Our rehab centre wants a walking exoskeleton for people who can't move their legs well enough to walk. It drives both hips and knees through a slow walk while the wearer keeps balance with a walking aid. It stays indoors, in our training rooms, for sessions of about an hour. Our own workshop will build about ten a year and repair them, so we need parts we can make or reorder easily. It has to be a cheap machine; most of what's on the market is out of our reach.

Plan for wearers up to 76 kg, 1.70 to 1.85 m tall, with hips up to 340 mm wide. We want a stride every 3.5 seconds. Therapists will also use it for leg exercises: hip 90° forward and 15° back, knee from straight to 90°, and a straight leg lifted level for a few moments. Toes mustn't drag. Keep it under 20 kg, and no wider than 800 mm so it gets through our doors.

If power fails, the joints must not let go: one knee bent at 30° has to hold 900 N. The wearer must be able to stop it by letting go of something, and a helper needs a stop too. Each room has an isolated 24 V supply rated at 80 A that you can use; keep walking under 600 W. If you run a cable to it, somebody will trip on it, so allow for a 200 N tug. For tuning without a wearer, the whole thing must hang in our test stand from one hook, 20 mm thick.

---

## What the joints must do

The hardest hip case is a straight leg held level. The wearer's thigh, shank and foot weigh 8.0, 3.6 and 1.1 kg and act 180, 678 and 955 mm from the hip: 9.81 × (8.0 × 0.18 + 3.6 × 0.678 + 1.1 × 0.955) = 48 N m. The machine's own leg brings this to an estimated 74 N m. At 24° in a stride, the same leg asks 74 × sin 24° = 30 N m.

The knee is fastest as the foot leaves the floor: from 14° to 62° in a sixth of a stride. At 3.5 s a stride that averages 82°/s. A locked knee, bent 30°, lies 119 mm off the line from hip to ankle, so 900 N gives 107 N m; a shank set 30 mm longer makes it 111.

The foot's load acts 95 mm inboard of the leg tube. If the machine carries all 900 N, that adds 86 N m sideways.

## A drive that holds without a brake

| Option | Result at the hip |
|---|---|
| Wiper gearmotor directly on the joint | 30 N m at its current limit, against 74 |
| Linear actuator on a 60 mm crank | The lever shrinks to 37 mm at the ends of a 105° swing, so 74 N m needs 2.0 kN |
| Brushless motor and strain-wave gear | Enough torque, but needs a brake to hold without power, and is dear |
| Wiper gearmotor and spur stage | 86 N m peak; the worm holds without power |

The last one wins. The 24 V gearmotor gives 11 N m at 40 rpm, and about 30 N m at a 13 A limit. Two gear pairs of module 1.25 fit the same 40 mm centres:

| Joint | Teeth | Lasting | Peak | Speed |
|---|---|---|---|---|
| Hip | 16:48 | 31 N m | 86 N m | 80°/s |
| Knee | 19:45 | 25 N m | 68 N m | 101°/s |

Swapping them fails both ways: the knee pair gives a hip only 68 N m, and the hip pair turns a knee at 80°/s.

## Keeping the leg's weight off the motor

On the gearmotor's 12 mm shaft, 86 N m of side load would mean about 500 MPa in bending, before counting its serration. So each driven joint has its own 20 mm shaft in two 6004-2RS bearings, 46 mm apart between centres. The side load then puts 86 / 0.046 = 1.9 kN on each, and none of it reaches the motor.

The housing is a 50 × 50 × 3 mm square tube, cut open front and rear to make a fork. The leg swings in its 30 mm window. Gear and shaft are one piece. A 6 mm heavy spring pin joins the shaft to an aluminium knuckle plugged into the leg tube. At 107 N m the pin sees at most 107 / 0.020 = 5.4 kN a side; it carries about 13 kN.

One 8 mm hardened pin stops both ends of the swing. It runs in a closed slot in the knuckle, out of reach of fingers. A hip stalled against it presses with 86 / 0.027 = 3.2 kN.

## Legs that fit different people

The legs are 28 × 2 mm tubes, 450 mm apart. The thigh sets to 465, 442.5 or 420 mm as its tube slides into the knee fork; at the shortest setting its end clears the knuckle by 3 mm. The shank sets to 455 or 485 mm.

With both bending moments at full value, the section through an open 10.1 mm hole in the thigh tube sees a nominal stress of about 200 MPa: 86 N m / 553 mm³ = 155, 40 from the other plane, and 7 from direct load. 6061-T6 yields at about 240 MPa, too little reserve for a part that keeps someone upright. So the thigh tubes are 7075-T6, which is dearer but yields above 450 MPa. Their fatigue life isn't shown: it has to be worked out before release, with the stress peak at the hole's edge.

The ankle has no motor. Foot and sole, about 2.2 kg acting some 30 mm ahead of the hinge, pull the toes down with 0.65 N m. A urethane bumper lifts with an estimated 2.9 N m when the foot is level.

## Back frame

Arms of 30 × 30 × 2 mm tube run from a rear bar to the hips. A stalled hip bends an arm with 86 N m / 1,961 mm³ = 44 MPa. At the mitred corner this becomes torsion in the bar, so a 3 mm plate welded into each mitre backs the walls of both tubes. The post carries the back plate and an eye with a 26 mm hole for the test stand; the control box is screwed to post and bar.

## Materials and processes for ten a year

Ten machines need 40 joint modules. That repays drilling jigs, but not moulds. Printed parts are shaped to stand on a flat face and need few supports; the metal parts start as stock tube, plate or bar.

| Pieces | Material | Process |
|---|---|---|
| Forks | 6061-T6 | Sawn tube, milled |
| Knuckles, motor plates, bearing caps | 6061-T6 | Milled; knuckle spigots turned |
| Leg tubes | 6061-T6, thighs 7075-T6 | Sawn, jig drilled, anodised |
| Gears, pinions | 16MnCr5 | Turned, hobbed, case-hardened |
| Back frame | 6061-T6 | Sawn and laser cut, welded, powder coated |
| Back plate, foot plates | 6061-T6 | Cut from sheet; back plate bent |
| Driver housings and lids | ABS, beside the warm motor | Printed |
| Cuffs, plugs, covers, control box | PETG | Printed |
| Straps, belt | Polyester webbing | Hot-cut, sewn |
| Pads, midsoles; treads | EVA foam; rubber | Cut from sheet |
| Driver and control boards | FR4 | Etched, assembled |

Gearmotors, bearings, encoders, buckles, computer, relay, fuses and switches are bought.

## Power, stops and cables

An hour at 600 W would need roughly 4 kg of battery at 150 Wh/kg. The room supply makes that needless, so a tether with a 40 A fuse feeds a box on the back. Two ribs beside its gland lead a tug towards the box's screws.

The wearer's hold-to-run switch and the helper's stop button are in series with the motor relay's coil. Either one cuts all four drives and leaves the logic alive.

Each driver board sits beside its motor, and one loom runs to each. The knee loom has a 430 mm loop behind the hip, of which full flexion takes 400. Leads are tied to printed anchors ahead of their plugs.

## Assembly and service

Each module is built on the bench: knuckle and stop pin into the fork, then motor plate with gear shaft and gearmotor, drive pin, bearing cap, encoder and driver. Hips bolt to the welded frame; thighs with their knees, shanks and feet follow. To change a motor, take off the bellows (not in the model yet) and the cap, drive out the pin, undo the motor plate's two screws and the two fork bolts, and draw the plate off with its shaft. The driver housing and the gearmotor then unscrew from it.

## Check against the brief

| Target | Verdict |
|---|---|
| Hip 90° / 15°, knee 0 to 90° | Met: 100° / 20°, and 0 to 100° |
| Straight leg lifted level | To be tested with the new knee gearmotors: 74 N m before their extra weight, that of the knee's bellows and the longer shank, with the trip at 78; over 53 N m for some ten seconds only |
| Stride in 3.5 s, hour-long sessions | To be tested: the knee's 101°/s must cover the peak above its 82°/s average, to be worked out before the new knee gearmotor is chosen, and the hip runs close to its lasting torque |
| 900 N on a bent knee | Not met: the gearmotor sees 107 / 2.37 = 45 N m, its stall torque, with no reserve, and 47 N m with the longer shank. The knees need one as fast, whose gears hold well over 47 N m, proved by test. It must add well under 4 / (9.81 × 0.465) = 0.9 kg, which would use up the 4 N m that the hip has left before it trips |
| 1.70 to 1.85 m | To be tested in fittings: thigh within about 12 mm, knee height within 15 mm barefoot; shoes add to that |
| Hips 340 mm | Met: 376 mm between encoder covers |
| Width 800 mm | Met: 666 mm over the drives, about 730 mm with the cables |
| Under 20 kg | To be weighed: 14.8 kg estimated, 17.0 kg if every print were solid; the stronger knee gearmotors, bellows and gussets come on top |
| Under 600 W | To be tested: with all four motors at rated load, 4 × 24 V × 5 A + 12 W = 492 W |
| Room supply of 80 A | Met: four motors at their 13 A limit draw 52 A, for half a second at most, which the 40 A fuse has to ride through |
| Parts the workshop can make or reorder | To be checked: the gears need hobbing and case-hardening, 28 × 2 mm tube is seldom stocked in 7075-T6, and the knee gearmotor is still to be found |
| Toes clear | To be tested |
| 200 N tug | To be tested on the printed box; whether a wearer with a walking aid stays upright must be worked out too |
| Two stops | Met: letting go of the hand switch, or pressing the button on the box, opens the motor relay |
| One 20 mm hook | Met: 26 mm eye |
| Cheap | Not costed: needs prices for ten machines, and a limit from the centre |

Some weak spots remain. The leg tube passes the fork's edges with 1 mm each side, which can trap a finger; the hold-to-run switch and walking aid keep the wearer's hands away in walking, but not his free hand in exercises, nor a helper's. Each fork needs bellows front and rear that keep fingers out through the whole swing, too stiff to be pressed into the gap; their folds and fixings have to be worked out on a trial fork, as a hip sweeps 120°. There is no slip clutch, so a fall onto a locked, bent knee can overload the gearmotor, which must be replaced after such a fall. If its gears break, the knee folds, so the blow that the stronger gearmotor must survive has to be worked out before it is chosen. A clutch would be worse: 900 N has a lever of 119 mm at 30° but 157 mm at 40°, so once it slipped, the knee would fold. The hips have no sideways swing. The frame's corner welds have an estimated life of half a million strides, so they need a look every 200 hours of walking. That life is only 486 hours, and a broken corner means a fall: the corners need gussets near the top and bottom of the tubes, where they take the hip's torque, and their life worked out again, the gussets' own welds included.

The model that follows doesn't have the stronger knee gearmotors, the bellows or the gussets yet, and I won't release it until all three are in and the thigh tubes' fatigue life is worked out.

design.py (build123d, millimetres) builds the pieces and their assembly, and ends with product, the parts list, where each made piece names the folder of its shop programs. Its other words: bodies: what moves as one, the first standing still; joins: how the copies of a body hold; joints: a tree, each at 0 in the pose drawn; stops: copies that meet at the end of a range; couples: gears, screws, belts and cables; cables: drawn only; order: each copy with the way it comes from, and how far; show: about six seconds of the product at work; bends: pressed aside as the other moves; yearly: how many are made in a year; spec: the ratings, loads, sizes and flows of such a product; drives: what moves each axis; tools: tool points with their payload; balances: it walks, flies, swims or balances. Part 1 of 3:

FILE: design.py
"""Tethered lower limb walking exoskeleton: four wiper-motor joints, two passive ankles, tube legs and a webbing harness."""

from math import acos, asin, atan2, cos, degrees, dist, hypot, pi, radians, sin, sqrt, tan

from build123d import *


# ---- Skeleton. The wearer faces -y and x runs to his left.
RIGHT, LEFT = SIDES = (-1, 1)
LEG_X = 225  # from the middle to each leg tube
THIGH, SHANK, ANKLE_Z = 465, 455, 50
STRIDE = 3.5
HIP_Z = ANKLE_Z + (THIGH + SHANK) * cos(radians(STRIDE))
FLEXION, HIP_EXTENSION, KNEE_EXTENSION = 100, 20, 0
TOES_UP, TOES_DOWN = 20, 15
TUBE_D, TUBE_WALL = 28, 2
CLEAR = {3: 3.4, 4: 4.5, 5: 5.5, 6: 6.6}  # clearance holes by thread
LEAD_IN = 0.5

# ---- Joint module. Origin on the joint axis in the leg tube, X outward, Z up, the motor can toward +Y.
FORK, FORK_WALL, FORK_BOTTOM, FORK_TOP = 50, 3, -40, 156
FORK_OUT, FORK_IN = FORK / 2, FORK / 2 - FORK_WALL
WINDOW_W, WINDOW_TOP, WINDOW_R = 30, 64, 5
FORK_BOLT_Z, FORK_BOLT_HOLE = (95, 140), 6.4
SLEEVE_D, SLEEVE_L = 10, 43.8  # the fork bolts clamp both walls on metal sleeves
NUT_Y = FORK_IN - 4.2  # the fork's corners keep the M5 nuts from turning
LOW_SCREWS = [(s * NUT_Y, -33.5) for s in SIDES]  # their heads pass the gear guard
CAP_SCREWS = LOW_SCREWS + [(s * NUT_Y, 31) for s in SIDES]
BEARING_BORE, BEARING_OD, BEARING_W, BEARING_RING = 20, 42, 12, 27  # 6004-2RS
SEAT_D, JOURNAL_D, SHOULDER_D = BEARING_OD - 0.02, BEARING_BORE + 0.01, 37  # N7 and k5
SLIDE_D = BEARING_BORE - 0.02  # the knuckle and the inner, floating bearing slide onto the shaft by hand
BEARING_X = 17  # the bearings' inner faces
SEAT_H, WALL_BORE = BEARING_X + BEARING_W - FORK_OUT, BEARING_OD + 0.03  # each bearing centres its holder in the fork's wall
STOP_D, STOP_R = 8, 27  # one pin stops both ends of the swing
STOP_ANGLE = 180 - FLEXION - degrees(asin((TUBE_D + STOP_D) / 2 / STOP_R))
STOP_AT = (-STOP_R * sin(radians(STOP_ANGLE)), STOP_R * cos(radians(STOP_ANGLE)))
KNUCKLE_T, KNUCKLE_R, KNUCKLE_FILLET, NECK_Z = 26, 20, 5.5, -35
HEAD_R, HEAD_OVER, SLOT_PLAY = 34, 22, 0.5  # the pin runs in a closed slot, where no finger can follow it; the head goes on so many degrees past the slot
KNUCKLE_BORE = BEARING_BORE + 0.01
BOSS_D, END_PLAY = 25, 0.35  # the boss can touch the inner ring only
SPIGOT_D, SPIGOT_Z, TUBE_SCREW_Z = 23.7, -95, (-50, -82)
DRIVE_PIN_D, DRIVE_PIN_L = 6, 36  # heavy spring pin to ISO 8752
SHAFT_END, SHAFT_BORE = -27, 14
MAGNET_D, MAGNET_H, HOLDER_D, HOLDER_H, HOLDER_SPIGOT, HOLDER_WALL, GLUE_GAP = 6, 2.5, 18, 4, 30, 1.6, 0.1
PLATE_T, PLATE_R, SINK_D, SINK_H = 8, 6, 11.5, 3.6
PLATE_X = FORK_OUT + PLATE_T
PLATE_OUTLINE = [(-25, FORK_BOTTOM), (25, FORK_BOTTOM), (33, -12), (33, 36), (12, 88), (12, FORK_TOP), (-45, FORK_TOP), (-45, 124), (-33, 98), (-33, -12)]
PLATE_WINDOW = (-18, 112, 18, 74)  # middle and size
CAP_T, CAP_FLOOR, CAP_W, CAP_Z = 7, 2, 48, (FORK_BOTTOM, 38)
CAP_X = -FORK_OUT - CAP_T
ENCODER_W, ENCODER_T, ENCODER_CHIP, MAGNET_HOLE = 23, 1.6, (5, 4, 1.7), 18  # AS5600 module, its chip 1.5 from the magnet, whose holder turns 2 clear in the hole
COVER_W, COVER_H, COVER_WALL, COVER_SCREWS = 28, 5, 1.2, [(0, -26), (0, 26)]  # flat, to stay clear of the wearer's hip and knee
ENCODER_X = CAP_X - COVER_H + COVER_WALL
PLUG, PLUG_BOTTOM, PLUG_WALL, TUBE_END_Z = 43.6, 72, 2, 82
THIGH_STEP, THIGH_LENGTHS = (FORK_BOLT_Z[1] - FORK_BOLT_Z[0]) / 2, 3  # the thigh tube slides on into the knee fork: 465, 442.5 or 420 from hip to knee

# Spur stage between the motor plate and the gearmotor: 3:1 at the hips, which lift the whole leg, and 2.37:1 at the knees, on the same centres
MODULE, PRESSURE_ANGLE, BACKLASH, STAGE_EFFICIENCY = 1.25, 20, 0.06, 0.95
HIP_STAGE, KNEE_STAGE = (16, 48, 0.5), (19, 45, 0.3)  # teeth of pinion and gear, and the pinion's profile shift
STAGES = [HIP_STAGE] * 2 + [KNEE_STAGE] * 2
MOTOR_Z = MODULE * sum(HIP_STAGE[:2]) / 2
GEAR_X, PINION_X, GEAR_RIM, RECESS_H, RECESS_R = (34, 48), (33.4, 48.6), 3.7, 10, 1.5  # the pinion is shut in between its bush and the gear case
PINION_BUSH_D, SPACER_D, SPACER_L, MOTOR_SCREW_HOLE, GEAR_ROOM_D = 16, 12, 16, 6.4, 62
GUARD_R, GUARD_WALL, GUARD_PLAY = 33, 1.6, 0.4

# Wiper gearmotor: three M6 on a 50.8 mm circle, 12 mm shaft. It and its driver housing have their origin MOTOR_Z above the joint axis.
RATIO, RATED_NM, STALL_NM, RATED_RPM = 63, 11, 45, 40
RATED_A, STALL_A, LIMIT_A = 5, 19, 13  # the driver limits the current
LIMIT_NM = RATED_NM + (STALL_NM - RATED_NM) * (LIMIT_A - RATED_A) / (STALL_A - RATED_A)
MOTOR_PCD, SHAFT_D, MOUNT_D, MOUNT_X = 50.8, 12, 14, PLATE_X + SPACER_L
SERRATIONS, SHAFT_TIP_D, SERRATION_LAND, SERRATION_PLAY = 30, 10, 0.13, 0.1  # serration 10 x 12 to DIN 5481; retaining compound fills its play
MOTOR_LEGS = [(MOTOR_PCD / 2 * sin(radians(a)), MOTOR_PCD / 2 * cos(radians(a))) for a in (0, 120, 240)]
CASE_R, CASE_X, LID_X, LID_TOP_X = 38, 52, 85, 97
WORM_X, WORM_Y, WORM_D, WHEEL_D = 74, 33, 10.8, 55
CAN_D, CAN_Z, CAN_TOP = 62, 48, 170
MOTOR_SOCKET = (91, 30, -38)

# Driver housing
HOUSING_X, HOUSING_Y, HOUSING_Z, HOUSING_WALL = (36, 108), (-42, 12), (68, 197), 2
HOOD_Z, HOOD_GAP, BACK_Y = 152, 1, -2
HOUSING_SCREWS = [(-36.5, 94), (-36.5, 109)]  # above the pelvic arm, where a key reaches them
LID_SCREWS = [(x, z) for x in (42.5, 101.5) for z in (90, 184)]
LOOM_HOLE, GROMMET_HOLE = (68, -28), 15
SENSOR_HOLE, MOTOR_HOLE, HEEL_HOLE = (56, 112), (88, -28), (54, -28)
DRIVER_W, DRIVER_L, DRIVER_AT, BOARD_T = 50, 110, (72, -8, 128), 1.6
DRIVER_HOLES, DRIVER_REST = [(u, v) for u in (-21, 21) for v in (-51, 51)], 8  # the board rests on a fifth post between its two plugs
DRIVER_SOCKETS = {"power": (1, 24), "signal": (0, 46), "motor": (-3.3, -5), "angle": (-17, -32), "heel": (-13.25, -41)}

# Strain relief: a cable tie binds each lead to the bar of a printed anchor, ahead of its plug or solder pads
LOOM_D, MOTOR_LEAD_D, ANGLE_LEAD_D, HEEL_LEAD_D, LEAD_PLAY = 10, 6, 3, 3.5, 0.3
TIE_W, TIE_T, TIE_HEAD = 2.5, 1, 4.4
ANCHOR_BAR, ANCHOR_L, ANCHOR_REACH, ANCHOR_WINDOW = 3, 12, LOOM_HOLE[1] - HOUSING_Y[0], (2, 3.2)
LOOM_TIE_Z, COVER_TIE_Y, COVER_TAIL_Z = 185, -28, -10

# ---- Cuffs. Origin in the leg tube, X outward.
WEB_W, WEB_T, WEB_GAP = 45, 1.5, 0.1
THIGH_CUFF, SHIN_CUFF = 180, 213  # below the hip and below the knee
THIGH_R, SHIN_R = 90, 62  # outside of the shell
CUFF_H, CUFF_T, CUFF_X, CUFF_WING, CUFF_TUNNEL = 58, 4, -22, 42, 4
CUFF_PAD_H, CUFF_PAD_T = 54, 5
CLAMP_W, CLAMP_X, CLAMP_GAP, CLAMP_SEAT, CLAMP_EAR = 54, 8, 0.4, 16, 19  # the gap lets the screws squeeze the tube, and shuts before the cap can crack
CUFF_HOLE, CUFF_STEP = 6.1, 18  # a cross bolt keys each cuff in one of three holes of its tube
CLAMP_SCREWS = [(y, z) for y in (-20.5, 20.5) for z in (-16, 16)]
CABLE_EYE, CABLE_EYE_D = (-14, 30.5), 6
GUSSET_X = -8
TIE_Y, TIE_Z = 19.5, -100
THIGH_BUCKLE, SHIN_BUCKLE = 30, 45  # degrees inward of straight ahead
BUCKLE_L, BUCKLE_W, BUCKLE_CHORD = 50, 54, 5
THIGH_STRAP_L = 750  # with 120 to pull on

# ---- Ankle and foot. Origin on the ankle axis in the leg tube, X outward.
TREAD_T, MIDSOLE_T, FOOT_T = 2, 8, 5
FOOT_Z = TREAD_T + MIDSOLE_T + FOOT_T - ANKLE_Z
FOOT_OUTLINE, FOOT_R = [(-198, -150), (4, -150), (4, -64), (22, -50), (22, 125), (-56, 125), (-82, 86), (-148, 86), (-198, 26)], 12
FOOT_WINDOWS = [[(-187, -26), (-138, -26), (-138, 80), (-187, 22)], [(-142, -90), (-84, -90), (-84, -36), (-142, -36)], *[
    [(x0, -139), (x1, -139), (x1, -101), (x0, -101)] for x0, x1 in ((-174, -124), (-58, -24))]]  # beside the heel, under the arch and on both sides of the ball
BRACKET_W, BRACKET_BASE, BRACKET_SLOT, CHEEK_R = 40, 7, 26, 14
BRACKET_Y, CHEEK_SLOPE = (-42, 42), (38, 42)  # front and rear
BRACKET_SCREWS = [(x, y) for x in (-7.5, 7.5) for y in (-34, 34)]
ANKLE_STOP_D, ANKLE_STOP_Z = 6, (-22, -18)  # heavy spring pins to ISO 8752, front and rear
ANKLE_STOPS = [(s * (TUBE_D + ANKLE_STOP_D) / 2, z) for s, z in zip(SIDES, ANKLE_STOP_Z)]
# A urethane bumper presses on the knuckle's tail and holds the toes up in swing: 2.9 N m with the foot level, 9 N m at the front stop
BUMPER_D, BUMPER_L, BUMPER_Z, BUMPER_SEAT, TOE_WALL_Y, TOE_WALL_R = 12, 18, -12.5, 4, -23.5, 5.2
ANKLE_FLATS, ANKLE_TAIL, ANKLE_SHOULDER, ANKLE_SPIGOT = 22, -26, 20, 167
ADJUST_Z = (95, 125, 155)  # the screws sit in the upper two; one hole down lengthens the shank by 30
ANKLE_BOLT_D, BUSH_OD, BUSH_L, BUSH_FLANGE, BUSH_FLANGE_T = 10, 14, 10, 20, 1.8
TOE_Y, LUG_X, LUG_BAR_Z, LUG_BAR = -112, (-6, -188), FOOT_Z + 24, 8
LUG_L, LUG_T, LUG_POST = 68, 16, 10
INSTEP_Y, INSTEP_X, INSTEP_H = -61, (-37, -153), 92
HEEL_AT, HEEL_BLOCK, HEEL_WALL = (-16, 100), (70, 44, 30), 3
HEEL_SCREWS = [(17, -15), (17, 15)]  # from the block's middle
HEEL_LID_SCREWS = [(-16, 15), (16, 15)]
HEEL_SENSOR_AT, HEEL_PLUG_X = (-95, 40), 12  # under the heel of a foot whose ankle is on the hinge
HEEL_TAIL = (HEEL_AT[0] + HEEL_PLUG_X - HEEL_SENSOR_AT[0], HEEL_AT[1] - HEEL_SENSOR_AT[1])
HEEL_TAIL_ANGLE = degrees(atan2(HEEL_TAIL[1], HEEL_TAIL[0]))
FILM_D, FILM_T, FILM_TAIL_W, FILM_TAIL_T = 18, 0.6, 7, 0.3
HEEL_PAD, HEEL_PAD_T, HEEL_SHIM_T, FILM_PLAY = (-134, -24, 10, 77.6), 2, 0.5, 1  # from x, to x, from y, to y: up to the heel block

# ---- Back frame. Origin midway between the hip axes.
FRAME, FRAME_WALL, ARM_WALL, FRAME_Y, FRAME_Z = 30, 3, 2, 200, 115
FLANGE_T, FLANGE_H, VENT_D = 6, 80, 10
MITRE_T, MITRE_L, MITRE_H, MITRE_R = 3, 50, 38, 4  # a plate in each mitre, with a land all round for the fillet welds
FLANGE_SCREWS = [(x, FRAME_Z + z) for x in (-15, 15) for z in (-31, 31)]
POST_TOP, EYE_W, EYE_T, EYE_Z, EYE_HOLE, EYE_HOLE_Z = 535, 60, 8, (485, 617), 26, 585
BACK_T, BACK_TOP, BACK_BEND_Z, BACK_BEND_R, BACK_FOOT, BELT_TILT = 3, 487, 290, 8, 32, 10
BACK_EDGE_BREAK = 0.3  # on both faces of the back plate's rim, windows and strap slots
BACK_Y0 = FRAME_Y - FRAME / 2 - BACK_T
BACK_SCREW_Z, BACK_PAD_T = (180, 302, 455), 20  # the lowest screw holds the plate's foot on a spacer
BELT_DROP, BELT_SCREW_X = 52, 30
BELT_HALF, BELT_DEPTH, BELT_FRONT_R, BELT_REAR_R, BELT_BUCKLE_X = 186, 264, 68, 105, 22
WAIST_PAD_T, WAIST_PAD_H, WAIST_PAD_REACH, WAIST_TAPER, WAIST_PAD_HOLE = 10, 84, 165, 52, 18
WAIST_WING_GAP = 1
LOOP_DROP, LOOP_R, LOOP_TOP, LOOP_SEAM = 50, 4, 30, (60, 90)  # the shoulder straps' belt loops, from the belt's middle
STRAP_X, STRAP_SLOT, STRAP_SLOT_R, STRAP_BAR = 120, (48, 7), 1.5, 10
ADJUSTER_AT, ADJUSTER_SLOPE, ADJUSTER_PITCH, ADJUSTER_WIRE = (28, 544), 35, 12, 4
CLIP_X, CLIP_LOOP, CLIP_MIDDLE = 195, 15, LOOM_D + 2.5
SWITCH_D, SWITCH_L, SWITCH_LEAD_D = 24, 90, 5  # the wearer's hand switch
HOLSTER_Y, HOLSTER_H, HOLSTER_WALL, HOLSTER_REACH = 85, 26, 3, 24  # its holster, on either pelvic arm: the screw's place

# Control box. Origin in the middle of its floor's outside, U toward the wearer's right, V up, H rearward.
BOX_W, BOX_L, BOX_H, BOX_WALL, BOX_LID_T, BOX_Z = 200, 180, 62, 3, 2, 188
BOX_SCREWS = [(-18, FRAME_Z - BOX_Z), (18, FRAME_Z - BOX_Z), (0, 2)]
BOX_LID_SCREWS = [(u * 93, v * 83) for u in SIDES for v in SIDES]
GLAND_H, LOOM_GLANDS = 32, (42, -42, 74, -74)  # right hip, left hip, right knee, left knee
RIB_U, RIB_L, RIB_H = 28, 22, 52  # two ribs take the tether's pull to the screws
STOP_BUTTON_V, SWITCH_GLAND_V, STANDOFF_H = -15, -55, 9
COMPUTER_AT, COMPUTER_HOLES = (58, 32), [(u, v) for u in (-24.5, 24.5) for v in (-19, 39)]  # 58 x 49 mm
CONTROL_AT, CONTROL_W, CONTROL_L = (-31, 46), 110, 68
CONTROL_HOLES = [(u, v) for u in (-51, 51) for v in (-30, 30)]
CONTROL_SOCKETS = {"supply": (-48, 17), "stop": (-49, 3), "hand": (-40.5, 5.5), "relay": (-49, -9), "computer": (14, 27), "drive": [(u, -23) for u in (12, -12, 36, -36)]}
XH_PITCH, VH_PITCH = 2.5, 3.96  # JST plugs; only the hand switch has a VH, so that it can't be swapped with the stop button
FUSES_AT, FUSES_SCREWS, RELAY_AT, RELAY_SCREW = (40, -34), [(-38, 0), (38, 0)], (-32, -24), (0, 21)
FUSE_WAYS = {"logic": -25, "rail": -15, "drive": (15, 5, 25, -5)}
FUSE_STUDS = {"inlet": (-25, 17), "rail": (-10, 17), "minus": (-29, -16)}
TETHER_FUSE_L, TETHER_FUSE_Y = 60, 75  # its holder's length, and its middle behind the plug


# ---- Sketch helpers
def discs(plane, d, spots=((0, 0),)):
    with BuildSketch(plane) as s:
        with Locations(*spots):
            Circle(d / 2)
    return s.sketch


def slab(plane, u0, u1, v0, v1, r=0):
    with BuildSketch(plane) as s:
        with Locations(((u0 + u1) / 2, (v0 + v1) / 2)):
            RectangleRounded(u1 - u0, v1 - v0, r) if r else Rectangle(u1 - u0, v1 - v0)
    return s.sketch


def outline(plane, points, r=0):
    if sum(a[0] * b[1] - a[1] * b[0] for a, b in zip(points, [*points[1:], points[0]])) < 0:
        points = points[::-1]
    with BuildSketch(plane) as s:
        Polygon(*points, align=None)
        if r:
            fillet(s.vertices(), r)
    return s.sketch


def hexagons(plane, flats, spots=((0, 0),), turn=0):
    with BuildSketch(plane) as s:
        with Locations(*spots):
            RegularPolygon(flats / 2, 6, major_radius=False, rotation=turn)
    return s.sketch


def at_x(x):
    return Plane.YZ.offset(x)


def at_y(y):
    """Sketch axes X and Z; it extrudes toward -Y."""
    return Plane.XZ.offset(-y)


def at_z(z):
    return Plane.XY.offset(z)


def rims(part, d, axis, at):
    """The round edges of diameter d that lie at these places along an axis."""
    k = (Axis.X, Axis.Y, Axis.Z).index(axis)
    return [e for e in part.edges().filter_by(GeomType.CIRCLE) if abs(2 * e.radius - d) < 1e-3 and any(abs(tuple(e.arc_center)[k] - a) < 1e-3 for a in at)]


def ahead(point, heading, along, left=0):
    h = radians(heading)
    return (point[0] + along * cos(h) - left * sin(h), point[1] + along * sin(h) + left * cos(h))


# ---- Webbing. A strap's middle line runs over posts (x, y, r): it turns left round r > 0 and ends at r = 0.
def runs(posts):
    """Start, end and heading of each straight."""
    out = []
    for (*a, ra), (*b, rb) in zip(posts, posts[1:]):
        heading = degrees(atan2(b[1] - a[1], b[0] - a[0]) - asin((rb - ra) / hypot(b[0] - a[0], b[1] - a[1])))
        out.append((ahead(a, heading, 0, -ra), ahead(b, heading, 0, -rb), heading))
    return out


def turns(posts):
    """Degrees turned at each inner post."""
    headings = [h for *_, h in runs(posts)]
    return [(b - a) % 360 if r > 0 else -((a - b) % 360) for a, b, (*_, r) in zip(headings, headings[1:], posts[1:])]


def strap_length(posts):
    return sum(dist(a, b) for a, b, _ in runs(posts)) + sum(radians(angle) * r for angle, (*_, r) in zip(turns(posts), posts[1:]))


def backward(posts):
    return [(x, y, -r) for x, y, r in posts[::-1]]


def with_eye(posts, reach=16, lap=14, bend=6):
    """The strap with its first end folded round the first post and sewn back on itself."""
    start, _, heading = runs(posts)[0]
    hand = 1 if posts[0][2] > 0 else -1
    layer = hand * (WEB_T + WEB_GAP)
    return [(*ahead(start, heading, reach + lap, layer), 0), (*ahead(start, heading, reach, layer + hand * bend), -hand * bend), *posts]


def band(posts, t=WEB_T):
    """A strap seen on edge."""
    straights, angles = runs(posts), turns(posts)
    with BuildSketch() as s:
        with BuildLine():
            for off in (-t / 2, t / 2):
                for a, b, heading in straights:
                    Line(ahead(a, heading, 0, off), ahead(b, heading, 0, off))
                for (*centre, r), angle, (_, a, h0), (b, _, h1) in zip(posts[1:], angles, straights, straights[1:]):
                    ThreePointArc(ahead(a, h0, 0, off), ahead(centre, h0 + angle / 2, 0, off - r), ahead(b, h1, 0, off))
            for end, heading in ((straights[0][0], straights[0][2]), straights[-1][1:]):
                Line(ahead(end, heading, 0, -t / 2), ahead(end, heading, 0, t / 2))
        make_face()
    return s.sketch


def strap(posts, width=WEB_W, t=WEB_T):
    with BuildPart() as p:
        extrude(band(posts, t), width / 2, both=True)
    return p.part


# ---- Strain relief. In a tie's place the lead runs along Z, and the anchor lies toward -Y.
LOOM_TIE = Pos(*LOOM_HOLE, LOOM_TIE_Z)
MOTOR_TIE, HEEL_TIE = (Pos(*hole, HOUSING_Z[0] + ANCHOR_L / 2) for hole in (MOTOR_HOLE, HEEL_HOLE))
ANGLE_TIE = Plane((SENSOR_HOLE[0], HOUSING_Y[0] + ANCHOR_L / 2, SENSOR_HOLE[1]), x_dir=(0, 0, -1), z_dir=(0, 1, 0)).location
COVER_TIE = Pos(CAP_X - COVER_H / 2, COVER_TIE_Y, 0) * Rot(90, 0, 0)
BLOCK_TIE = Pos(HEEL_PLUG_X, 0, HEEL_BLOCK[2] - HEEL_WALL - ANCHOR_L / 2) * Rot(0, 0, -90)


def anchor(d, reach=ANCHOR_REACH):
    """A fin beside a lead of diameter d, with a window for the tie."""
    back, (deep, wide) = -d / 2 - ANCHOR_BAR, ANCHOR_WINDOW
    with BuildPart() as p:
        extrude(slab(at_x(0), -reach, -d / 2, -ANCHOR_L / 2, ANCHOR_L / 2), ANCHOR_BAR / 2, both=True)
        extrude(slab(at_x(0), back - deep, back, -wide / 2, wide / 2), ANCHOR_BAR, both=True, mode=Mode.SUBTRACT)
    return p.part


def lead_tie(d):
    """Drawn tight round a lead of diameter d and its anchor's bar."""
    corner, tangent, _ = runs([(ANCHOR_BAR / 2, -d / 2 - ANCHOR_BAR, 0), (0, 0, d / 2)])[0]
    with BuildSketch() as bound:
        with BuildLine():
            sides = Polyline(tangent, corner, (-corner[0], corner[1]), (-tangent[0], tangent[1]))
            ThreePointArc(sides @ 1, (0, d / 2), sides @ 0)
        make_face()
    with BuildPart() as p:
        with BuildSketch():
            offset(bound.sketch, TIE_T)
            add(bound.sketch, mode=Mode.SUBTRACT)
        extrude(amount=TIE_W / 2, both=True)
        extrude(slab(Plane.XY, -TIE_HEAD / 2, TIE_HEAD / 2, (d + TIE_T) / 2, d / 2 + TIE_HEAD), TIE_HEAD / 2, both=True)
    return p.part


# ---- Joint module
def fork(flanged):
    """Square tube, cut open front and rear so that the lower tube swings in it. The leg flexes toward -Y."""
    with BuildPart() as p:
        with BuildSketch(at_z(FORK_BOTTOM)):
            Rectangle(FORK, FORK)
            Rectangle(2 * FORK_IN, 2 * FORK_IN, mode=Mode.SUBTRACT)
        extrude(amount=FORK_TOP - FORK_BOTTOM)
        extrude(slab(at_y(0), -WINDOW_W / 2, WINDOW_W / 2, FORK_BOTTOM - 2 * WINDOW_R, WINDOW_TOP, WINDOW_R), FORK, both=True, mode=Mode.SUBTRACT)
        for d, spots in ((WALL_BORE, [(0, 0)]), (STOP_D, [STOP_AT]), (CLEAR[5], CAP_SCREWS), (FORK_BOLT_HOLE, [(0, z) for z in FORK_BOLT_Z])):
            extrude(discs(at_x(0), d, spots), FORK, both=True, mode=Mode.SUBTRACT)
        if flanged:
            extrude(discs(at_y(FORK_OUT), CLEAR[5], FLANGE_SCREWS), FORK_WALL, mode=Mode.SUBTRACT)
    return p.part


def make_hip_fork():
    return fork(flanged=True)


def make_knee_fork():
    return fork(flanged=False)


def knuckle_outline(plane, extension):
    """Neck, hub and the head round the stop slot, which runs down to the hub in a ramp."""
    half, tip = TUBE_D / 2, 90 + STOP_ANGLE - extension - HEAD_OVER
    roots = [(-half, -sqrt(HEAD_R**2 - half**2)), (half, -sqrt(KNUCKLE_R**2 - half**2))]
    nose, ramp = ahead((0, 0), tip, HEAD_R), ahead((0, 0), tip - degrees(acos(KNUCKLE_R / HEAD_R)), KNUCKLE_R)
    with BuildSketch(plane) as s:
        with BuildLine():
            ThreePointArc(nose, (-HEAD_R, 0), roots[0])
            Polyline(roots[0], (-half, NECK_Z), (half, NECK_Z), roots[1])
            ThreePointArc(roots[1], (KNUCKLE_R, 0), ramp)
            Line(ramp, nose)
        make_face()
        fillet([v for v in s.vertices() if any(dist((v.X, v.Y), corner) < 1e-4 for corner in (nose, *roots))], KNUCKLE_FILLET)
    return s.sketch


def stop_slot(plane, extension, inset=0):
    """Its ends meet the stop pin at full extension and at full flexion."""
    play = degrees(SLOT_PLAY / STOP_R)
    with BuildSketch(plane) as s:
        with BuildLine(mode=Mode.PRIVATE) as middle:
            CenterArc((0, 0), STOP_R, 90 + STOP_ANGLE - extension + play, extension + FLEXION - 2 * play)
        SlotArc(middle.edge(), STOP_D + 2 * SLOT_PLAY - 2 * inset)
    return s.sketch


def knuckle(extension):
    with BuildPart() as p:
        extrude(knuckle_outline(at_x(0), extension), KNUCKLE_T / 2, both=True)
        extrude(stop_slot(at_x(0), extension), KNUCKLE_T, both=True, mode=Mode.SUBTRACT)
        extrude(discs(at_x(0), BOSS_D), BEARING_X - END_PLAY, both=True)
        extrude(discs(at_z(SPIGOT_Z), SPIGOT_D), NECK_Z - SPIGOT_Z)
        chamfer(rims(p, SPIGOT_D, Axis.Z, [SPIGOT_Z]), 1)
        extrude(discs(at_x(0), KNUCKLE_BORE), FORK, both=True, mode=Mode.SUBTRACT)
        chamfer(rims(p, KNUCKLE_BORE, Axis.X, [s * (BEARING_X - END_PLAY) for s in SIDES]), LEAD_IN)
        extrude(discs(at_y(0), DRIVE_PIN_D), FORK, both=True, mode=Mode.SUBTRACT)
        extrude(discs(at_y(0), 6, [(0, z) for z in TUBE_SCREW_Z]), FORK, both=True, mode=Mode.SUBTRACT)
    return p.part


def make_hip_knuckle():
    return knuckle(HIP_EXTENSION)


def make_knee_knuckle():
    return knuckle(KNEE_EXTENSION)


def teeth(plane, count, shift):
    """Involute spur teeth; one stands on the sketch's x axis."""
    pitch, angle = MODULE * count / 2, radians(PRESSURE_ANGLE)
    base, root, tip = pitch * cos(angle), pitch - (1.25 - shift) * MODULE, pitch + (1 + shift) * MODULE
    involute = lambda a: tan(a) - a
    at_base = (MODULE * (pi / 2 + 2 * shift * tan(angle)) - BACKLASH) / (2 * pitch) + involute(angle)
    flank = [(r, degrees(at_base - involute(acos(base / r)))) for r in (base + (tip - base) * (k / 5) ** 2 for k in range(6))]
    foot = flank[0][1] + degrees(0.3 * MODULE / root)
    with BuildSketch(plane) as s:
        with BuildLine():
            for k in range(count):
                at = lambda r, turn: ahead((0, 0), 360 * k / count + turn, r)
                for side in SIDES:
                    ThreePointArc(at(root, side * foot), at(0.7 * root + 0.3 * base, side * (0.6 * flank[0][1] + 0.4 * foot)), at(base, side * flank[0][1]))
                    Spline(*[at(r, side * turn) for r, turn in flank])
                ThreePointArc(at(tip, -flank[-1][1]), at(tip, 0), at(tip, flank[-1][1]))
                ThreePointArc(at(root, foot), at(root, 180 / count), at(root, 360 / count - foot))
        make_face()
    return s.sketch


def recess_d(stage):
    _, count, shift = stage
    return round(MODULE * (count - 2.5 - 2 * shift) - 2 * GEAR_RIM)


def gear_shaft(stage):
    """Gear and joint shaft in one. It runs in both bearings, and a cross pin takes its torque to the knuckle."""
    (_, count, shift), (x0, x1), shoulder = stage, GEAR_X, BEARING_X + BEARING_W
    with BuildPart() as p:
        extrude(teeth(at_x(x0), count, -shift), x1 - x0)
        extrude(discs(at_x(shoulder), BOSS_D), x0 - shoulder)
        extrude(discs(at_x(BEARING_X), JOURNAL_D), BEARING_W)
        extrude(discs(at_x(SHAFT_END), SLIDE_D), BEARING_X - SHAFT_END)
        extrude(discs(at_x(x1), recess_d(stage)), -RECESS_H, mode=Mode.SUBTRACT)
        fillet(rims(p, recess_d(stage), Axis.X, [x1 - RECESS_H]) + rims(p, BOSS_D, Axis.X, [x0]), RECESS_R)
        extrude(discs(at_x(SHAFT_END), SHAFT_BORE), x1 - SHAFT_END, mode=Mode.SUBTRACT)
        chamfer(rims(p, SLIDE_D, Axis.X, [SHAFT_END]) + rims(p, SHAFT_BORE, Axis.X, [SHAFT_END]), LEAD_IN)
        extrude(discs(at_y(0), DRIVE_PIN_D), FORK, both=True, mode=Mode.SUBTRACT)
    return p.part


def make_hip_output_gear():
    return gear_shaft(HIP_STAGE)


def make_output_gear():
    return gear_shaft(KNEE_STAGE)


def serration(play=0):
    """The corners of the motor shaft's teeth, or with play those of the pinion's bore."""
    pitch, land = 360 / SERRATIONS, degrees(SERRATION_LAND / SHAFT_D)
    return [ahead((0, 0), k * pitch + turn, d / 2 + play) for k in range(SERRATIONS) for turn, d in ((-land, SHAFT_D), (land, SHAFT_D), (pitch / 2, SHAFT_TIP_D))]


def serrated_pinion(stage):
    (count, _, shift), (x0, x1) = stage, PINION_X
    with BuildPart() as p:
        extrude(teeth(at_x(x0), count, shift), x1 - x0)
        extrude(outline(at_x(x0), serration(SERRATION_PLAY)), x1 - x0, mode=Mode.SUBTRACT)
        with Locations(at_x(x1)):
            CounterSinkHole(SHAFT_TIP_D / 2, SHAFT_D / 2 + LEAD_IN, x1 - x0, counter_sink_angle=90)
    return p.part


def make_hip_pinion():
    return serrated_pinion(HIP_STAGE)


def make_pinion():
    return serrated_pinion(KNEE_STAGE)


PLATE_LEGS, PLATE_HOUSING_SCREWS = ([(y, z + MOTOR_Z) for y, z in spots] for spots in (MOTOR_LEGS, HOUSING_SCREWS))


def guard_outline(plane, inset):
    """Round the output gear and the gearmotor's three posts."""
    r, (top, right, left) = MOUNT_D / 2 + GUARD_WALL + 0.2 - inset, PLATE_LEGS
    posts = [(0, 0, GUARD_R - inset), (*right, r), (*top, r), (*left, r)]
    straights = runs(posts + posts[:1])
    with BuildSketch(plane) as s:
        with BuildLine():
            for (*centre, radius), (_, a, h0), (b, end, h1) in zip(posts, straights[-1:] + straights, straights):
                ThreePointArc(a, ahead(centre, h0 + (h1 - h0) % 360 / 2, 0, -radius), b)
                Line(b, end)
        make_face()
    return s.sketch


def make_gear_guard():
    """Keeps grease in and fingers out. It is caught between motor plate and gearmotor, on the three mounting bosses."""
    with BuildPart() as p:
        extrude(guard_outline(at_x(PLATE_X), 0), CASE_X - GUARD_PLAY - PLATE_X)
        extrude(guard_outline(at_x(PLATE_X), GUARD_WALL), SPACER_L, mode=Mode.SUBTRACT)
        for d, spots in ((MOUNT_D + 0.4, PLATE_LEGS), (31, [(0, MOTOR_Z)])):
            extrude(discs(at_x(MOUNT_X), d, spots), CASE_X - MOUNT_X, mode=Mode.SUBTRACT)
    return p.part


def motor_posts(plane):
    """The gearmotor stands on them; the lower two are hollowed for the output gear."""
    with BuildSketch(plane) as s:
        with Locations(*PLATE_LEGS):
            Circle(SPACER_D / 2)
        Circle(GEAR_ROOM_D / 2, mode=Mode.SUBTRACT)
    return s.sketch


def make_motor_plate():
    """Carries gearmotor, outer bearing, pinion bush and driver housing."""
    y, z, w, h = PLATE_WINDOW
    with BuildPart() as p:
        extrude(outline(at_x(FORK_OUT), PLATE_OUTLINE, PLATE_R), PLATE_T)
        extrude(motor_posts(at_x(PLATE_X)), SPACER_L)
        extrude(slab(at_x(FORK_OUT), y - w / 2, y + w / 2, z - h / 2, z + h / 2, PLATE_R), PLATE_T, mode=Mode.SUBTRACT)
        extrude(discs(at_x(FORK_OUT), SEAT_D), SEAT_H, mode=Mode.SUBTRACT)
        for d, spots in ((SHOULDER_D, [(0, 0)]), (PINION_BUSH_D, [(0, MOTOR_Z)]), (CLEAR[5], LOW_SCREWS), (CLEAR[4], PLATE_HOUSING_SCREWS), (6, [(0, z) for z in FORK_BOLT_Z])):
            extrude(discs(at_x(FORK_OUT), d, spots), PLATE_T, mode=Mode.SUBTRACT)
        chamfer(rims(p, SEAT_D, Axis.X, [FORK_OUT]), LEAD_IN)
        extrude(discs(at_x(FORK_OUT), MOTOR_SCREW_HOLE, PLATE_LEGS), PLATE_T + SPACER_L, mode=Mode.SUBTRACT)
        extrude(discs(at_x(FORK_OUT), SINK_D, PLATE_LEGS), SINK_H, mode=Mode.SUBTRACT)
    return p.part


def cap_outline(plane):
    return slab(plane, -CAP_W / 2, CAP_W / 2, *CAP_Z, PLATE_R)


def make_bearing_cap():
    """Holds the inner bearing and the sensor cover, and shuts the stop pin in."""
    with BuildPart() as p:
        extrude(cap_outline(at_x(CAP_X)), CAP_T)
        extrude(discs(at_x(-FORK_OUT), SEAT_D), -SEAT_H, mode=Mode.SUBTRACT)
        extrude(discs(at_x(CAP_X + CAP_FLOOR), SHOULDER_D), CAP_T, mode=Mode.SUBTRACT)
        for d, spots in ((MAGNET_HOLE, [(0, 0)]), (CLEAR[5], CAP_SCREWS), (3, COVER_SCREWS)):
            extrude(discs(at_x(CAP_X), d, spots), CAP_T, mode=Mode.SUBTRACT)
        chamfer(rims(p, SEAT_D, Axis.X, [-FORK_OUT]), LEAD_IN)
    return p.part


def make_magnet_holder():
    """Shuts the joint shaft's bore, and holds the encoder's magnet clear of the steel. Its shoulder is at z = 0; its slotted end is keyed on the drive pin."""
    r, spigot, pocket, floor = HOLDER_D / 2, SHAFT_BORE / 2 - GLUE_GAP, MAGNET_D / 2 + GLUE_GAP, HOLDER_H - MAGNET_H - GLUE_GAP
    with BuildPart() as p:
        revolve(outline(Plane.XZ, [
            (0, -1), (spigot - HOLDER_WALL, -1), (spigot - HOLDER_WALL, -HOLDER_SPIGOT), (spigot - LEAD_IN, -HOLDER_SPIGOT), (spigot, LEAD_IN - HOLDER_SPIGOT), (spigot, 0),
            (r, 0), (r, 1), (r + 1 - HOLDER_H, HOLDER_H), (pocket, HOLDER_H), (pocket, floor), (0, floor)]), Axis.Z)
        half = DRIVE_PIN_D / 2 + GLUE_GAP
        extrude(slab(at_x(0), -half, half, -HOLDER_SPIGOT, SHAFT_END + half + LEAD_IN), r, both=True, mode=Mode.SUBTRACT)
    return p.part


def make_fork_sleeve():
    with BuildPart() as p:
        extrude(discs(Plane.XY, SLEEVE_D), SLEEVE_L)
        chamfer(rims(p, SLEEVE_D, Axis.Z, [SLEEVE_L]), LEAD_IN)
        extrude(discs(Plane.XY, CLEAR[6]), SLEEVE_L, mode=Mode.SUBTRACT)
    return p.part


def make_encoder():
    """Magnetic angle sensor on its small board."""
    (w, l, h), half = ENCODER_CHIP, ENCODER_W / 2
    with BuildPart() as p:
        extrude(slab(at_x(ENCODER_X), -half, half, -half, half, 2), ENCODER_T)
        extrude(slab(at_x(ENCODER_X + ENCODER_T), -w / 2, w / 2, -l / 2, l / 2), h)
    return p.part


def make_sensor_cover():
    """Its pocket centres the encoder on the joint axis. The lead is tied to its tail, where the tie lies flush."""
    half, pocket, lead, (deep, wide) = COVER_W / 2, ENCODER_W / 2 + GLUE_GAP, ANGLE_LEAD_D / 2, ANCHOR_WINDOW
    with BuildPart() as p:
        extrude(slab(at_x(CAP_X), -half, half, -half, half, 4), -COVER_H)
        chamfer(p.faces().sort_by(Axis.X)[0].edges(), 0.6)
        with BuildSketch(at_x(CAP_X)):
            SlotCenterToCenter(COVER_SCREWS[1][1] - COVER_SCREWS[0][1], 10, rotation=90)
        extrude(amount=-2.5)
        extrude(slab(at_x(CAP_X), COVER_TIE_Y - ANCHOR_L / 2, -pocket, COVER_TAIL_Z, -lead, 1.5), -COVER_H)
        with BuildSketch(COVER_TIE):
            add(slab(Plane.XY, -COVER_H, COVER_H, -lead - ANCHOR_BAR - deep, 0))
            add(slab(Plane.XY, -ANCHOR_BAR / 2, ANCHOR_BAR / 2, -lead - ANCHOR_BAR, 0), mode=Mode.SUBTRACT)
        extrude(amount=wide / 2, both=True, mode=Mode.SUBTRACT)
        extrude(slab(at_x(CAP_X), -pocket, pocket, -pocket, pocket, 1), ENCODER_X - CAP_X, mode=Mode.SUBTRACT)
        extrude(slab(at_x(CAP_X), -half, 0, -lead, lead + LEAD_PLAY), ENCODER_X - CAP_X, mode=Mode.SUBTRACT)
        extrude(discs(at_x(CAP_X), CLEAR[3], COVER_SCREWS), -2.5, mode=Mode.SUBTRACT)
    return p.part


def sleeve_holes():
    """Drawn up to a point, so that they print without support."""
    r = SLEEVE_D / 2 + 0.2
    with BuildSketch(at_x(0)) as s:
        with Locations(*[(0, z) for z in FORK_BOLT_Z]):
            Circle(r)
            Rectangle(r, r, rotation=45, align=Align.MIN)
    return s.sketch


def make_knee_plug():
    """Guides the thigh tube in the knee fork; the two sleeves pass through both, in the pair of holes that suits the wearer."""
    with BuildPart() as p:
        extrude(slab(at_z(PLUG_BOTTOM), -PLUG / 2, PLUG / 2, -PLUG / 2, PLUG / 2, 3), FORK_TOP - PLUG_BOTTOM)
        extrude(discs(at_z(FORK_TOP), 37), 14)
        chamfer(rims(p, 37, Axis.Z, [FORK_TOP + 14]), 2)
        extrude(discs(at_z(PLUG_BOTTOM), TUBE_D + 0.3), FORK_TOP, mode=Mode.SUBTRACT)
        extrude(discs(at_z(PLUG_BOTTOM), 9, [(15.2 * u, 15.2 * v) for u in SIDES for v in SIDES]), FORK_TOP - 3 - PLUG_BOTTOM, mode=Mode.SUBTRACT)
        extrude(sleeve_holes(), FORK, both=True, mode=Mode.SUBTRACT)
    return p.part


def make_hip_plug():
    """Shuts the hip fork and keeps the four flange nuts from turning."""
    inner, nuts = PLUG / 2 - PLUG_WALL, PLUG / 2 - 7.5 - PLUG_WALL
    room = [(-inner, -inner), (inner, -inner), (inner, nuts), (8, nuts), (8, inner), (-8, inner), (-8, nuts), (-inner, nuts)]
    with BuildPart() as p:
        extrude(slab(at_z(PLUG_BOTTOM), -PLUG / 2, PLUG / 2, -PLUG / 2, PLUG / 2, 1), FORK_TOP - PLUG_BOTTOM)
        extrude(discs(at_z(FORK_TOP), 28), 15)
        fillet(rims(p, 28, Axis.Z, [FORK_TOP + 15]), 9)
        with BuildPart(mode=Mode.SUBTRACT):
            extrude(outline(at_z(PLUG_BOTTOM), room), FORK_TOP - PLUG_BOTTOM + 6)
            for plane in (at_x(0), at_y(0)):
                extrude(outline(plane, [(-FORK, PLUG_BOTTOM), (FORK, PLUG_BOTTOM), (FORK, FORK_TOP + 6 - FORK), (0, FORK_TOP + 6), (-FORK, FORK_TOP + 6 - FORK)]), FORK, both=True, mode=Mode.INTERSECT)
        extrude(hexagons(at_y(PLUG / 2), 8.3, FLANGE_SCREWS), 7.5, mode=Mode.SUBTRACT)
        extrude(sleeve_holes(), FORK, both=True, mode=Mode.SUBTRACT)
    return p.part


# The gearmotor is one bought unit; its worm and wheel are drawn without teeth
WORM_PLANE = Plane((WORM_X, WORM_Y, 0), x_dir=(1, 0, 0), z_dir=(0, -1, 0))
WORM_AXIS = Axis((WORM_X, WORM_Y, 0), (0, 0, 1))
LID_LUGS = [ahead((0, 0), a, CASE_R - 1) for a in (100, 160, 220, 280)]


def make_gear_case():
    with BuildPart() as p:
        extrude(discs(at_x(CASE_X), 2 * CASE_R), LID_X - CASE_X)
        fillet(rims(p, 2 * CASE_R, Axis.X, [CASE_X]), 5)
        extrude(discs(at_x(MOUNT_X), 24), CASE_X - MOUNT_X)
        extrude(discs(at_x(MOUNT_X), MOUNT_D, MOTOR_LEGS), CASE_X - MOUNT_X)
        extrude(discs(at_x(LID_X - 10), 9, LID_LUGS), 10)
        revolve(outline(WORM_PLANE, [(0, -31), (8, -31), (10.5, -28), (10.5, 33), (31, 43), (33, 43), (33, CAN_Z), (0, CAN_Z)]), WORM_AXIS)
        extrude(discs(at_x(CASE_X + 4), WHEEL_D + 8), LID_X - CASE_X - 4, mode=Mode.SUBTRACT)
        extrude(discs(at_x(MOUNT_X), MOUNT_D, MOTOR_LEGS), 16)
        extrude(discs(at_x(MOUNT_X), 22), 16)
        revolve(outline(WORM_PLANE, [(0, -28), (4.03, -28), (4.03, -19), (6.5, -19), (6.5, 21), (4.03, 21), (4.03, CAN_Z), (0, CAN_Z)]), WORM_AXIS, mode=Mode.SUBTRACT)
        extrude(discs(at_x(0), SHAFT_D + 0.04), LID_X, mode=Mode.SUBTRACT)
        extrude(discs(at_x(MOUNT_X), 6, MOTOR_LEGS), 14, mode=Mode.SUBTRACT)
    return p.part


def make_gear_lid():
    x, y, z = MOTOR_SOCKET
    with BuildPart() as p:
        extrude(discs(at_x(LID_X), 2 * CASE_R), 5)
        extrude(discs(at_x(LID_X), 9, LID_LUGS), 5)
        extrude(discs(at_x(LID_X + 5), 7, LID_LUGS), 2.6)  # the heads of its four screws
        fillet(rims(p, 7, Axis.X, [LID_X + 7.6]), 1.4)
        extrude(hexagons(at_x(LID_X + 7.6), 2.5, LID_LUGS), -1.6, mode=Mode.SUBTRACT)
        extrude(discs(at_x(LID_X), 56), LID_TOP_X - LID_X - 2)
        chamfer(rims(p, 56, Axis.X, [LID_TOP_X - 2]), 3)
        extrude(discs(at_x(LID_X), 20), LID_TOP_X - LID_X)
        with BuildSketch(at_x(LID_X)):
            with PolarLocations(20, 6):
                Rectangle(28, 2.5)
        extrude(amount=LID_TOP_X - LID_X - 1)
        extrude(slab(at_x(LID_X), y - 8, y + 8, z, z + 22, 2), 2 * (x - LID_X))
        extrude(discs(at_x(LID_X), 46), 6, mode=Mode.SUBTRACT)
    return p.part


def make_motor_can():
    """Drawn steel can with its ferrite magnets and end bush."""
    r = CAN_D / 2
    with BuildPart() as p:
        revolve(outline(WORM_PLANE, [
            (r - 2, CAN_Z), (r + 2, CAN_Z), (r + 2, CAN_Z + 2), (r, CAN_Z + 4), (r, CAN_TOP - 16), (r - 6, CAN_TOP - 10), (11, CAN_TOP - 10), (9, CAN_TOP), (0, CAN_TOP),
            (0, CAN_TOP - 3), (4.03, CAN_TOP - 3), (4.03, CAN_TOP - 12), (r - 7, CAN_TOP - 12), (r - 2, CAN_TOP - 17), (r - 2, 136), (22.5, 136), (22.5, 75), (r - 2, 75)]), WORM_AXIS)
    return p.part


def make_armature():
    """Worm, commutator, winding and laminated core on one shaft."""
    steps = [(4, -27.9), (WORM_D / 2, -16), (4, 16), (11, 52), (4, 64), (18, 67), (22, 78), (18, 133), (4, 144)]
    ends = [z for _, z in steps[1:]] + [CAN_TOP - 3.1]
    with BuildPart() as p:
        revolve(outline(WORM_PLANE, [(0, steps[0][1]), *[q for (r, z0), z1 in zip(steps, ends) for q in ((r, z0), (r, z1))], (0, ends[-1])]), WORM_AXIS)
    return p.part


def make_worm_wheel():
    with BuildPart() as p:
        extrude(discs(at_x(WORM_X), WHEEL_D), 7, both=True)
        extrude(discs(at_x(WORM_X), 22), MOUNT_X + 16.1 - WORM_X)
        extrude(discs(at_x(PINION_X[1]), SHAFT_D), WORM_X - PINION_X[1])
        extrude(outline(at_x(PINION_X[0]), serration()), PINION_X[1] - PINION_X[0])
        extrude(discs(at_x(FORK_OUT + 1), SHAFT_TIP_D - 0.02), PINION_X[0] - FORK_OUT - 1)
        chamfer(rims(p, SHAFT_TIP_D - 0.02, Axis.X, [FORK_OUT + 1]), LEAD_IN)
    return p.part


def make_driver_housing():
    """Hoods the top of the motor can and holds the driver board beside it."""
    (x0, x1), (y0, y1), (z0, z1), wall = HOUSING_X, HOUSING_Y, HOUSING_Z, HOUSING_WALL
    bx, by, bz = DRIVER_AT
    posts = [(bx + u, bz + v) for u, v in DRIVER_HOLES]
    with BuildPart() as p:
        extrude(slab(at_z(z0), x0, x1, y0, y1), z1 - z0)
        with BuildSketch(at_z(HOOD_Z)):
            Polygon((x0, y1), (x1, y1), (x1, WORM_Y), (2 * WORM_X - x1, WORM_Y), align=None)
            with Locations((WORM_X, WORM_Y)):
                Circle(x1 - WORM_X)
        extrude(amount=z1 - HOOD_Z)
        extrude(slab(at_z(z0), PLATE_X, x0, y0, y0 + 12), z1 - z0)
        extrude(discs(at_z(z0), CAN_D + 2 * HOOD_GAP, [(WORM_X, WORM_Y)]), z1 - z0 - wall, mode=Mode.SUBTRACT)
        room = [(x0 + 10, y0), (x1 - 10, y0), (x1 - 10, y0 + 12), (x1 - wall, y0 + 12), (x1 - wall, BACK_Y), (x0 + wall, BACK_Y), (x0 + wall, y0 + 12), (x0 + 10, y0 + 12)]
        extrude(outline(at_z(z0), room), z1 - z0 - wall, mode=Mode.SUBTRACT)
        with BuildSketch(at_z(z0)):
            add(slab(Plane.XY, x0 + wall, x1 - wall, BACK_Y + 2, y1 - 2))
            with Locations((WORM_X, WORM_Y)):
                Circle(CAN_D / 2 + HOOD_GAP + 2, mode=Mode.SUBTRACT)
        extrude(amount=z1 - z0 - wall, mode=Mode.SUBTRACT)
        for side, x, (low, high) in ((1, x0, (118, 178)), (-1, x1, (96, 178))):
            extrude(outline(at_y(y0), [(x + side * 10, low), (x + side * wall, low + 10 - wall), (x + side * wall, high), (x + side * 10, high)]), -12, mode=Mode.SUBTRACT)
        for x, z in posts + [(bx, bz + DRIVER_REST)]:
            extrude(outline(at_x(x), [(BACK_Y, z - 3.5), (by, z - 3.5), (by, z + 3.5), (BACK_Y, z + 3.5 + BACK_Y - by)]), 3.5, both=True)
        extrude(discs(at_y(by), 2.3, posts), -9.5, mode=Mode.SUBTRACT)
        extrude(discs(at_y(y0), 2.3, LID_SCREWS), -9, mode=Mode.SUBTRACT)
        extrude(discs(at_x(PLATE_X), 5, HOUSING_SCREWS), 8, mode=Mode.SUBTRACT)
        extrude(discs(at_z(z1), GROMMET_HOLE, [LOOM_HOLE]), -wall, mode=Mode.SUBTRACT)
        extrude(slab(at_z(z1), LOOM_HOLE[0] - GROMMET_HOLE / 2, LOOM_HOLE[0] + GROMMET_HOLE / 2, y0, LOOM_HOLE[1]), -wall, mode=Mode.SUBTRACT)
    return p.part

def make_driver_lid():
    """Side and floor of the housing, with vents. All leads lie in open slots, so that their plugs stay on, and are tied to its anchors; a tongue shuts the grommet in."""
    (x0, x1), (y0, _), (z0, z1), wall = HOUSING_X, HOUSING_Y, HOUSING_Z, HOUSING_WALL
    with BuildPart() as p:
        extrude(slab(at_y(y0), x0, x1, z0 - wall, z1), wall)
        extrude(slab(at_z(z0 - wall), x0, x1, y0, BACK_Y + wall), wall)
        extrude(discs(at_y(y0), CLEAR[3], LID_SCREWS), wall, mode=Mode.SUBTRACT)
        (x, z), r = SENSOR_HOLE, ANGLE_LEAD_D / 2
        extrude(slab(at_y(y0), x0 - wall, x + r, z - r - LEAD_PLAY, z + r + LEAD_PLAY, r), wall, mode=Mode.SUBTRACT)
        with BuildSketch(at_z(z1 - 0.3)):
            with Locations((LOOM_HOLE[0], y0)):
                Rectangle(GROMMET_HOLE - 0.6, LOOM_HOLE[1] - y0 - 4, align=(Align.CENTER, Align.MIN))
            with Locations(LOOM_HOLE):
                Circle(GROMMET_HOLE / 2, mode=Mode.SUBTRACT)
        extrude(amount=0.6 - wall)
        for (x, y), r in ((MOTOR_HOLE, MOTOR_LEAD_D / 2), (HEEL_HOLE, HEEL_LEAD_D / 2)):
            extrude(slab(at_z(z0), x - r - LEAD_PLAY, x + r + LEAD_PLAY, y - r, BACK_Y + 3 * wall, r), -wall, mode=Mode.SUBTRACT)
        add([at * anchor(d) for at, d in ((LOOM_TIE, LOOM_D), (MOTOR_TIE, MOTOR_LEAD_D), (HEEL_TIE, HEEL_LEAD_D), (ANGLE_TIE, ANGLE_LEAD_D))])
        for x in (64, 70, 76):
            extrude(slab(at_z(z0), x - 1.5, x + 1.5, y0 + 8, BACK_Y - 8), -wall, mode=Mode.SUBTRACT)
    return p.part


def board(w, l, holes):
    with BuildPart() as p:
        extrude(slab(Plane.XY, -w / 2, w / 2, -l / 2, l / 2, 2), BOARD_T)
        extrude(discs(Plane.XY, 3.2, holes), BOARD_T, mode=Mode.SUBTRACT)
    return p.part


def make_driver_board():
    return board(DRIVER_W, DRIVER_L, DRIVER_HOLES)


def make_grommet():
    r, w = GROMMET_HOLE / 2, HOUSING_WALL
    with BuildPart() as p:
        revolve(outline(Plane.XZ, [(LOOM_D / 2, 2), (r + 1, 2), (r + 2, 0), (r, 0), (r, -w), (r + 0.8, -w), (r - 0.5, -w - 2), (LOOM_D / 2, -w - 2)]), Axis.Z)
    return p.part


# ---- Leg tubes, each in the frame of the joint above it
THIGH_TUBE_Z = (TUBE_END_Z - THIGH, NECK_Z)
SHANK_TUBE_Z = (ANKLE_SHOULDER - SHANK, NECK_Z)
THIGH_HOLES, SLEEVE_HOLE = [FORK_BOLT_Z[0] + k * THIGH_STEP - THIGH for k in range(THIGH_LENGTHS + 2)], SLEEVE_D + 0.1
SHANK_HOLES = [z - SHANK for z in ADJUST_Z]


def cuff_holes(drop):
    return [k * CUFF_STEP - drop for k in (-1, 0, 1)]


def leg_tube(ends, cross_holes, d, cuff_drop):
    with BuildPart() as p:
        with BuildSketch(at_z(ends[0])):
            Circle(TUBE_D / 2)
            Circle(TUBE_D / 2 - TUBE_WALL, mode=Mode.SUBTRACT)
        extrude(amount=ends[1] - ends[0])
        extrude(discs(at_y(0), FORK_BOLT_HOLE, [(0, z) for z in TUBE_SCREW_Z]), -TUBE_D, mode=Mode.SUBTRACT)
        extrude(discs(at_x(0), d, [(0, z) for z in cross_holes]), TUBE_D, both=True, mode=Mode.SUBTRACT)
        extrude(discs(at_y(0), CUFF_HOLE, [(0, z) for z in cuff_holes(cuff_drop)]), TUBE_D, both=True, mode=Mode.SUBTRACT)
    return p.part


def make_thigh_tube():
    return leg_tube(THIGH_TUBE_Z, THIGH_HOLES, SLEEVE_HOLE, THIGH_CUFF)


def make_shank_tube():
    return leg_tube(SHANK_TUBE_Z, SHANK_HOLES, FORK_BOLT_HOLE, SHIN_CUFF)


# ---- Cuffs
def cuff(r, eye):
    """A curved shell and the tube's seat, whose cheeks take the cross bolt; the strap runs through a tunnel between the two.
    The heel lead snaps into the shin cuff's eye; gussets brace the thigh cuff's longer wings."""
    centre = (CUFF_X - r, 0)
    tip = ahead(centre, CUFF_WING - 2, r - 0.5)
    with BuildPart() as p:
        with BuildSketch():
            add(slab(Plane.XY, CUFF_X - 12, CLAMP_X, -CLAMP_W / 2, CLAMP_W / 2))
            if eye:
                with Locations(CABLE_EYE):
                    Circle(CABLE_EYE_D / 2 + 2.5)
                    Rectangle(CABLE_EYE_D + 5, CABLE_EYE_D, align=(Align.CENTER, Align.MAX))
                    Circle(CABLE_EYE_D / 2, mode=Mode.SUBTRACT)
                    Rectangle(CABLE_EYE_D / 2, CABLE_EYE_D, align=(Align.CENTER, Align.MIN), mode=Mode.SUBTRACT)
            with Locations(centre):
                Circle(r - CUFF_T, mode=Mode.SUBTRACT)
            Circle(TUBE_D / 2, mode=Mode.SUBTRACT)
            Rectangle(TUBE_D, TUBE_D, align=(Align.MIN, Align.CENTER), mode=Mode.SUBTRACT)
        extrude(amount=CUFF_H / 2, both=True)
        if not eye:
            with BuildSketch(at_z(WEB_W / 2 + 1), at_z(-CUFF_H / 2)):
                for s in SIDES:
                    add(outline(Plane.XY, [(GUSSET_X, s * CLAMP_W / 2), (tip[0], s * tip[1]), (tip[0], s * CLAMP_W / 2)]))
                with Locations(centre):
                    Circle(r - CUFF_T, mode=Mode.SUBTRACT)
            extrude(amount=(CUFF_H - WEB_W) / 2 - 1)
        extrude(discs(Plane.XY, 2 * (r + CUFF_TUNNEL), [centre]), WEB_W / 2 + 1, both=True, mode=Mode.SUBTRACT)
        extrude(slab(Plane.XY, -r, CUFF_X + 1, -CLAMP_W, CLAMP_W), WEB_W / 2 + 1, both=True, mode=Mode.SUBTRACT)
        with BuildSketch():
            with BuildLine():
                inner = CenterArc(centre, r - CUFF_T, -CUFF_WING, 2 * CUFF_WING)
                outer = CenterArc(centre, r, -CUFF_WING, 2 * CUFF_WING)
                Line(inner @ 0, outer @ 0)
                Line(inner @ 1, outer @ 1)
            make_face()
            fillet(vertices(), 1.5)
        extrude(amount=CUFF_H / 2, both=True)
        extrude(discs(at_x(CLAMP_X), 6, CLAMP_SCREWS), -10.5, mode=Mode.SUBTRACT)
        extrude(discs(at_y(0), FORK_BOLT_HOLE), CLAMP_W, both=True, mode=Mode.SUBTRACT)
    return p.part


def make_thigh_cuff():
    return cuff(THIGH_R, eye=False)


def make_shin_cuff():
    return cuff(SHIN_R, eye=True)


def make_cuff_cap():
    with BuildPart() as p:
        with BuildSketch():
            Circle(TUBE_D / 2 + 8)
            RectangleRounded(2 * CLAMP_EAR, CLAMP_W, 3)
            Circle(TUBE_D / 2, mode=Mode.SUBTRACT)
            split(bisect_by=at_x(CLAMP_X + CLAMP_GAP))
        extrude(amount=CUFF_H / 2, both=True)
        extrude(discs(at_x(0), CLEAR[5], CLAMP_SCREWS), CLAMP_EAR, mode=Mode.SUBTRACT)
        extrude(discs(at_x(CLAMP_SEAT), 10.5, CLAMP_SCREWS), CLAMP_EAR, mode=Mode.SUBTRACT)
    return p.part


def pad_path(r):
    middle, centre, half = r - CUFF_T - CUFF_PAD_T / 2, (CUFF_X - r, 0), CUFF_WING - 1
    return [(*ahead(centre, -half, middle, -4), 0), (*centre, middle), (*ahead(centre, half, middle, 4), 0)]


def cuff_path(r, inward, cut=None, loose=4):
    """Once round the leg, both ends through the buckle. The free end of a strap cut so long lies on round the leg; else it hangs out behind the clamp."""
    centre, way, layer = (CUFF_X - r, 0), -90 - inward, WEB_T + WEB_GAP
    chord, corner, half, outer = r - BUCKLE_CHORD + WEB_T / 2, 30, BUCKLE_L / 2 + 5, r + WEB_T / 2 + layer
    first, last = ahead(centre, way, chord - corner, half), ahead(centre, way, chord - corner, -half)
    posts = [(*ahead(centre, way, chord, -BUCKLE_L / 2), 0), (*first, corner), (*centre, r + WEB_T / 2), (*last, corner + layer), (*first, corner + layer), (*centre, outer)]
    if not cut:
        return posts + [(*ahead(centre, 30, outer + 14.5), -14), (106, 66, 0)]
    ending = lambda angle: posts + [(*ahead(centre, angle, outer, loose), 0)]
    return ending(degrees((cut - strap_length(ending(0))) / outer))


def left_shin_path():
    """Cut as long as the right one."""
    return cuff_path(SHIN_R, SHIN_BUCKLE, strap_length(cuff_path(SHIN_R, SHIN_BUCKLE)), WEB_W)


def buckle_place(r, inward):
    return Pos(*ahead((CUFF_X - r, 0), -90 - inward, r - BUCKLE_CHORD)) * Rot(0, 0, -inward)


def make_thigh_pad():
    return strap(pad_path(THIGH_R), CUFF_PAD_H, CUFF_PAD_T)


def make_shin_pad():
    return strap(pad_path(SHIN_R), CUFF_PAD_H, CUFF_PAD_T)


def make_thigh_strap():
    return strap(cuff_path(THIGH_R, THIGH_BUCKLE, THIGH_STRAP_L))


def make_left_shin_strap():
    return strap(left_shin_path())


def make_right_shin_strap():
    return strap(cuff_path(SHIN_R, SHIN_BUCKLE))


def make_buckle():
    """Cam buckle, shut: its lever presses both layers of webbing on its base. The face is toward -Y."""
    # Lever and base are drawn as one
    grip = 2 * WEB_T + WEB_GAP
    with BuildPart() as p:
        extrude(slab(at_y(2), -BUCKLE_L / 2, BUCKLE_L / 2, -BUCKLE_W / 2, BUCKLE_W / 2, 4), 12)
        chamfer(p.faces().sort_by(Axis.Y)[0].edges(), 1.5)
        extrude(slab(at_x(0), 0.1 - grip, 0, -WEB_W / 2 - 0.5, WEB_W / 2 + 0.5), BUCKLE_L, both=True, mode=Mode.SUBTRACT)
        extrude(slab(at_y(0.1 - grip), -18, -13, -19, 19, 2), 12, mode=Mode.SUBTRACT)
        extrude(slab(at_y(-9.2), -8, 21, -21, 21, 3), 2, mode=Mode.SUBTRACT)
    return p.part
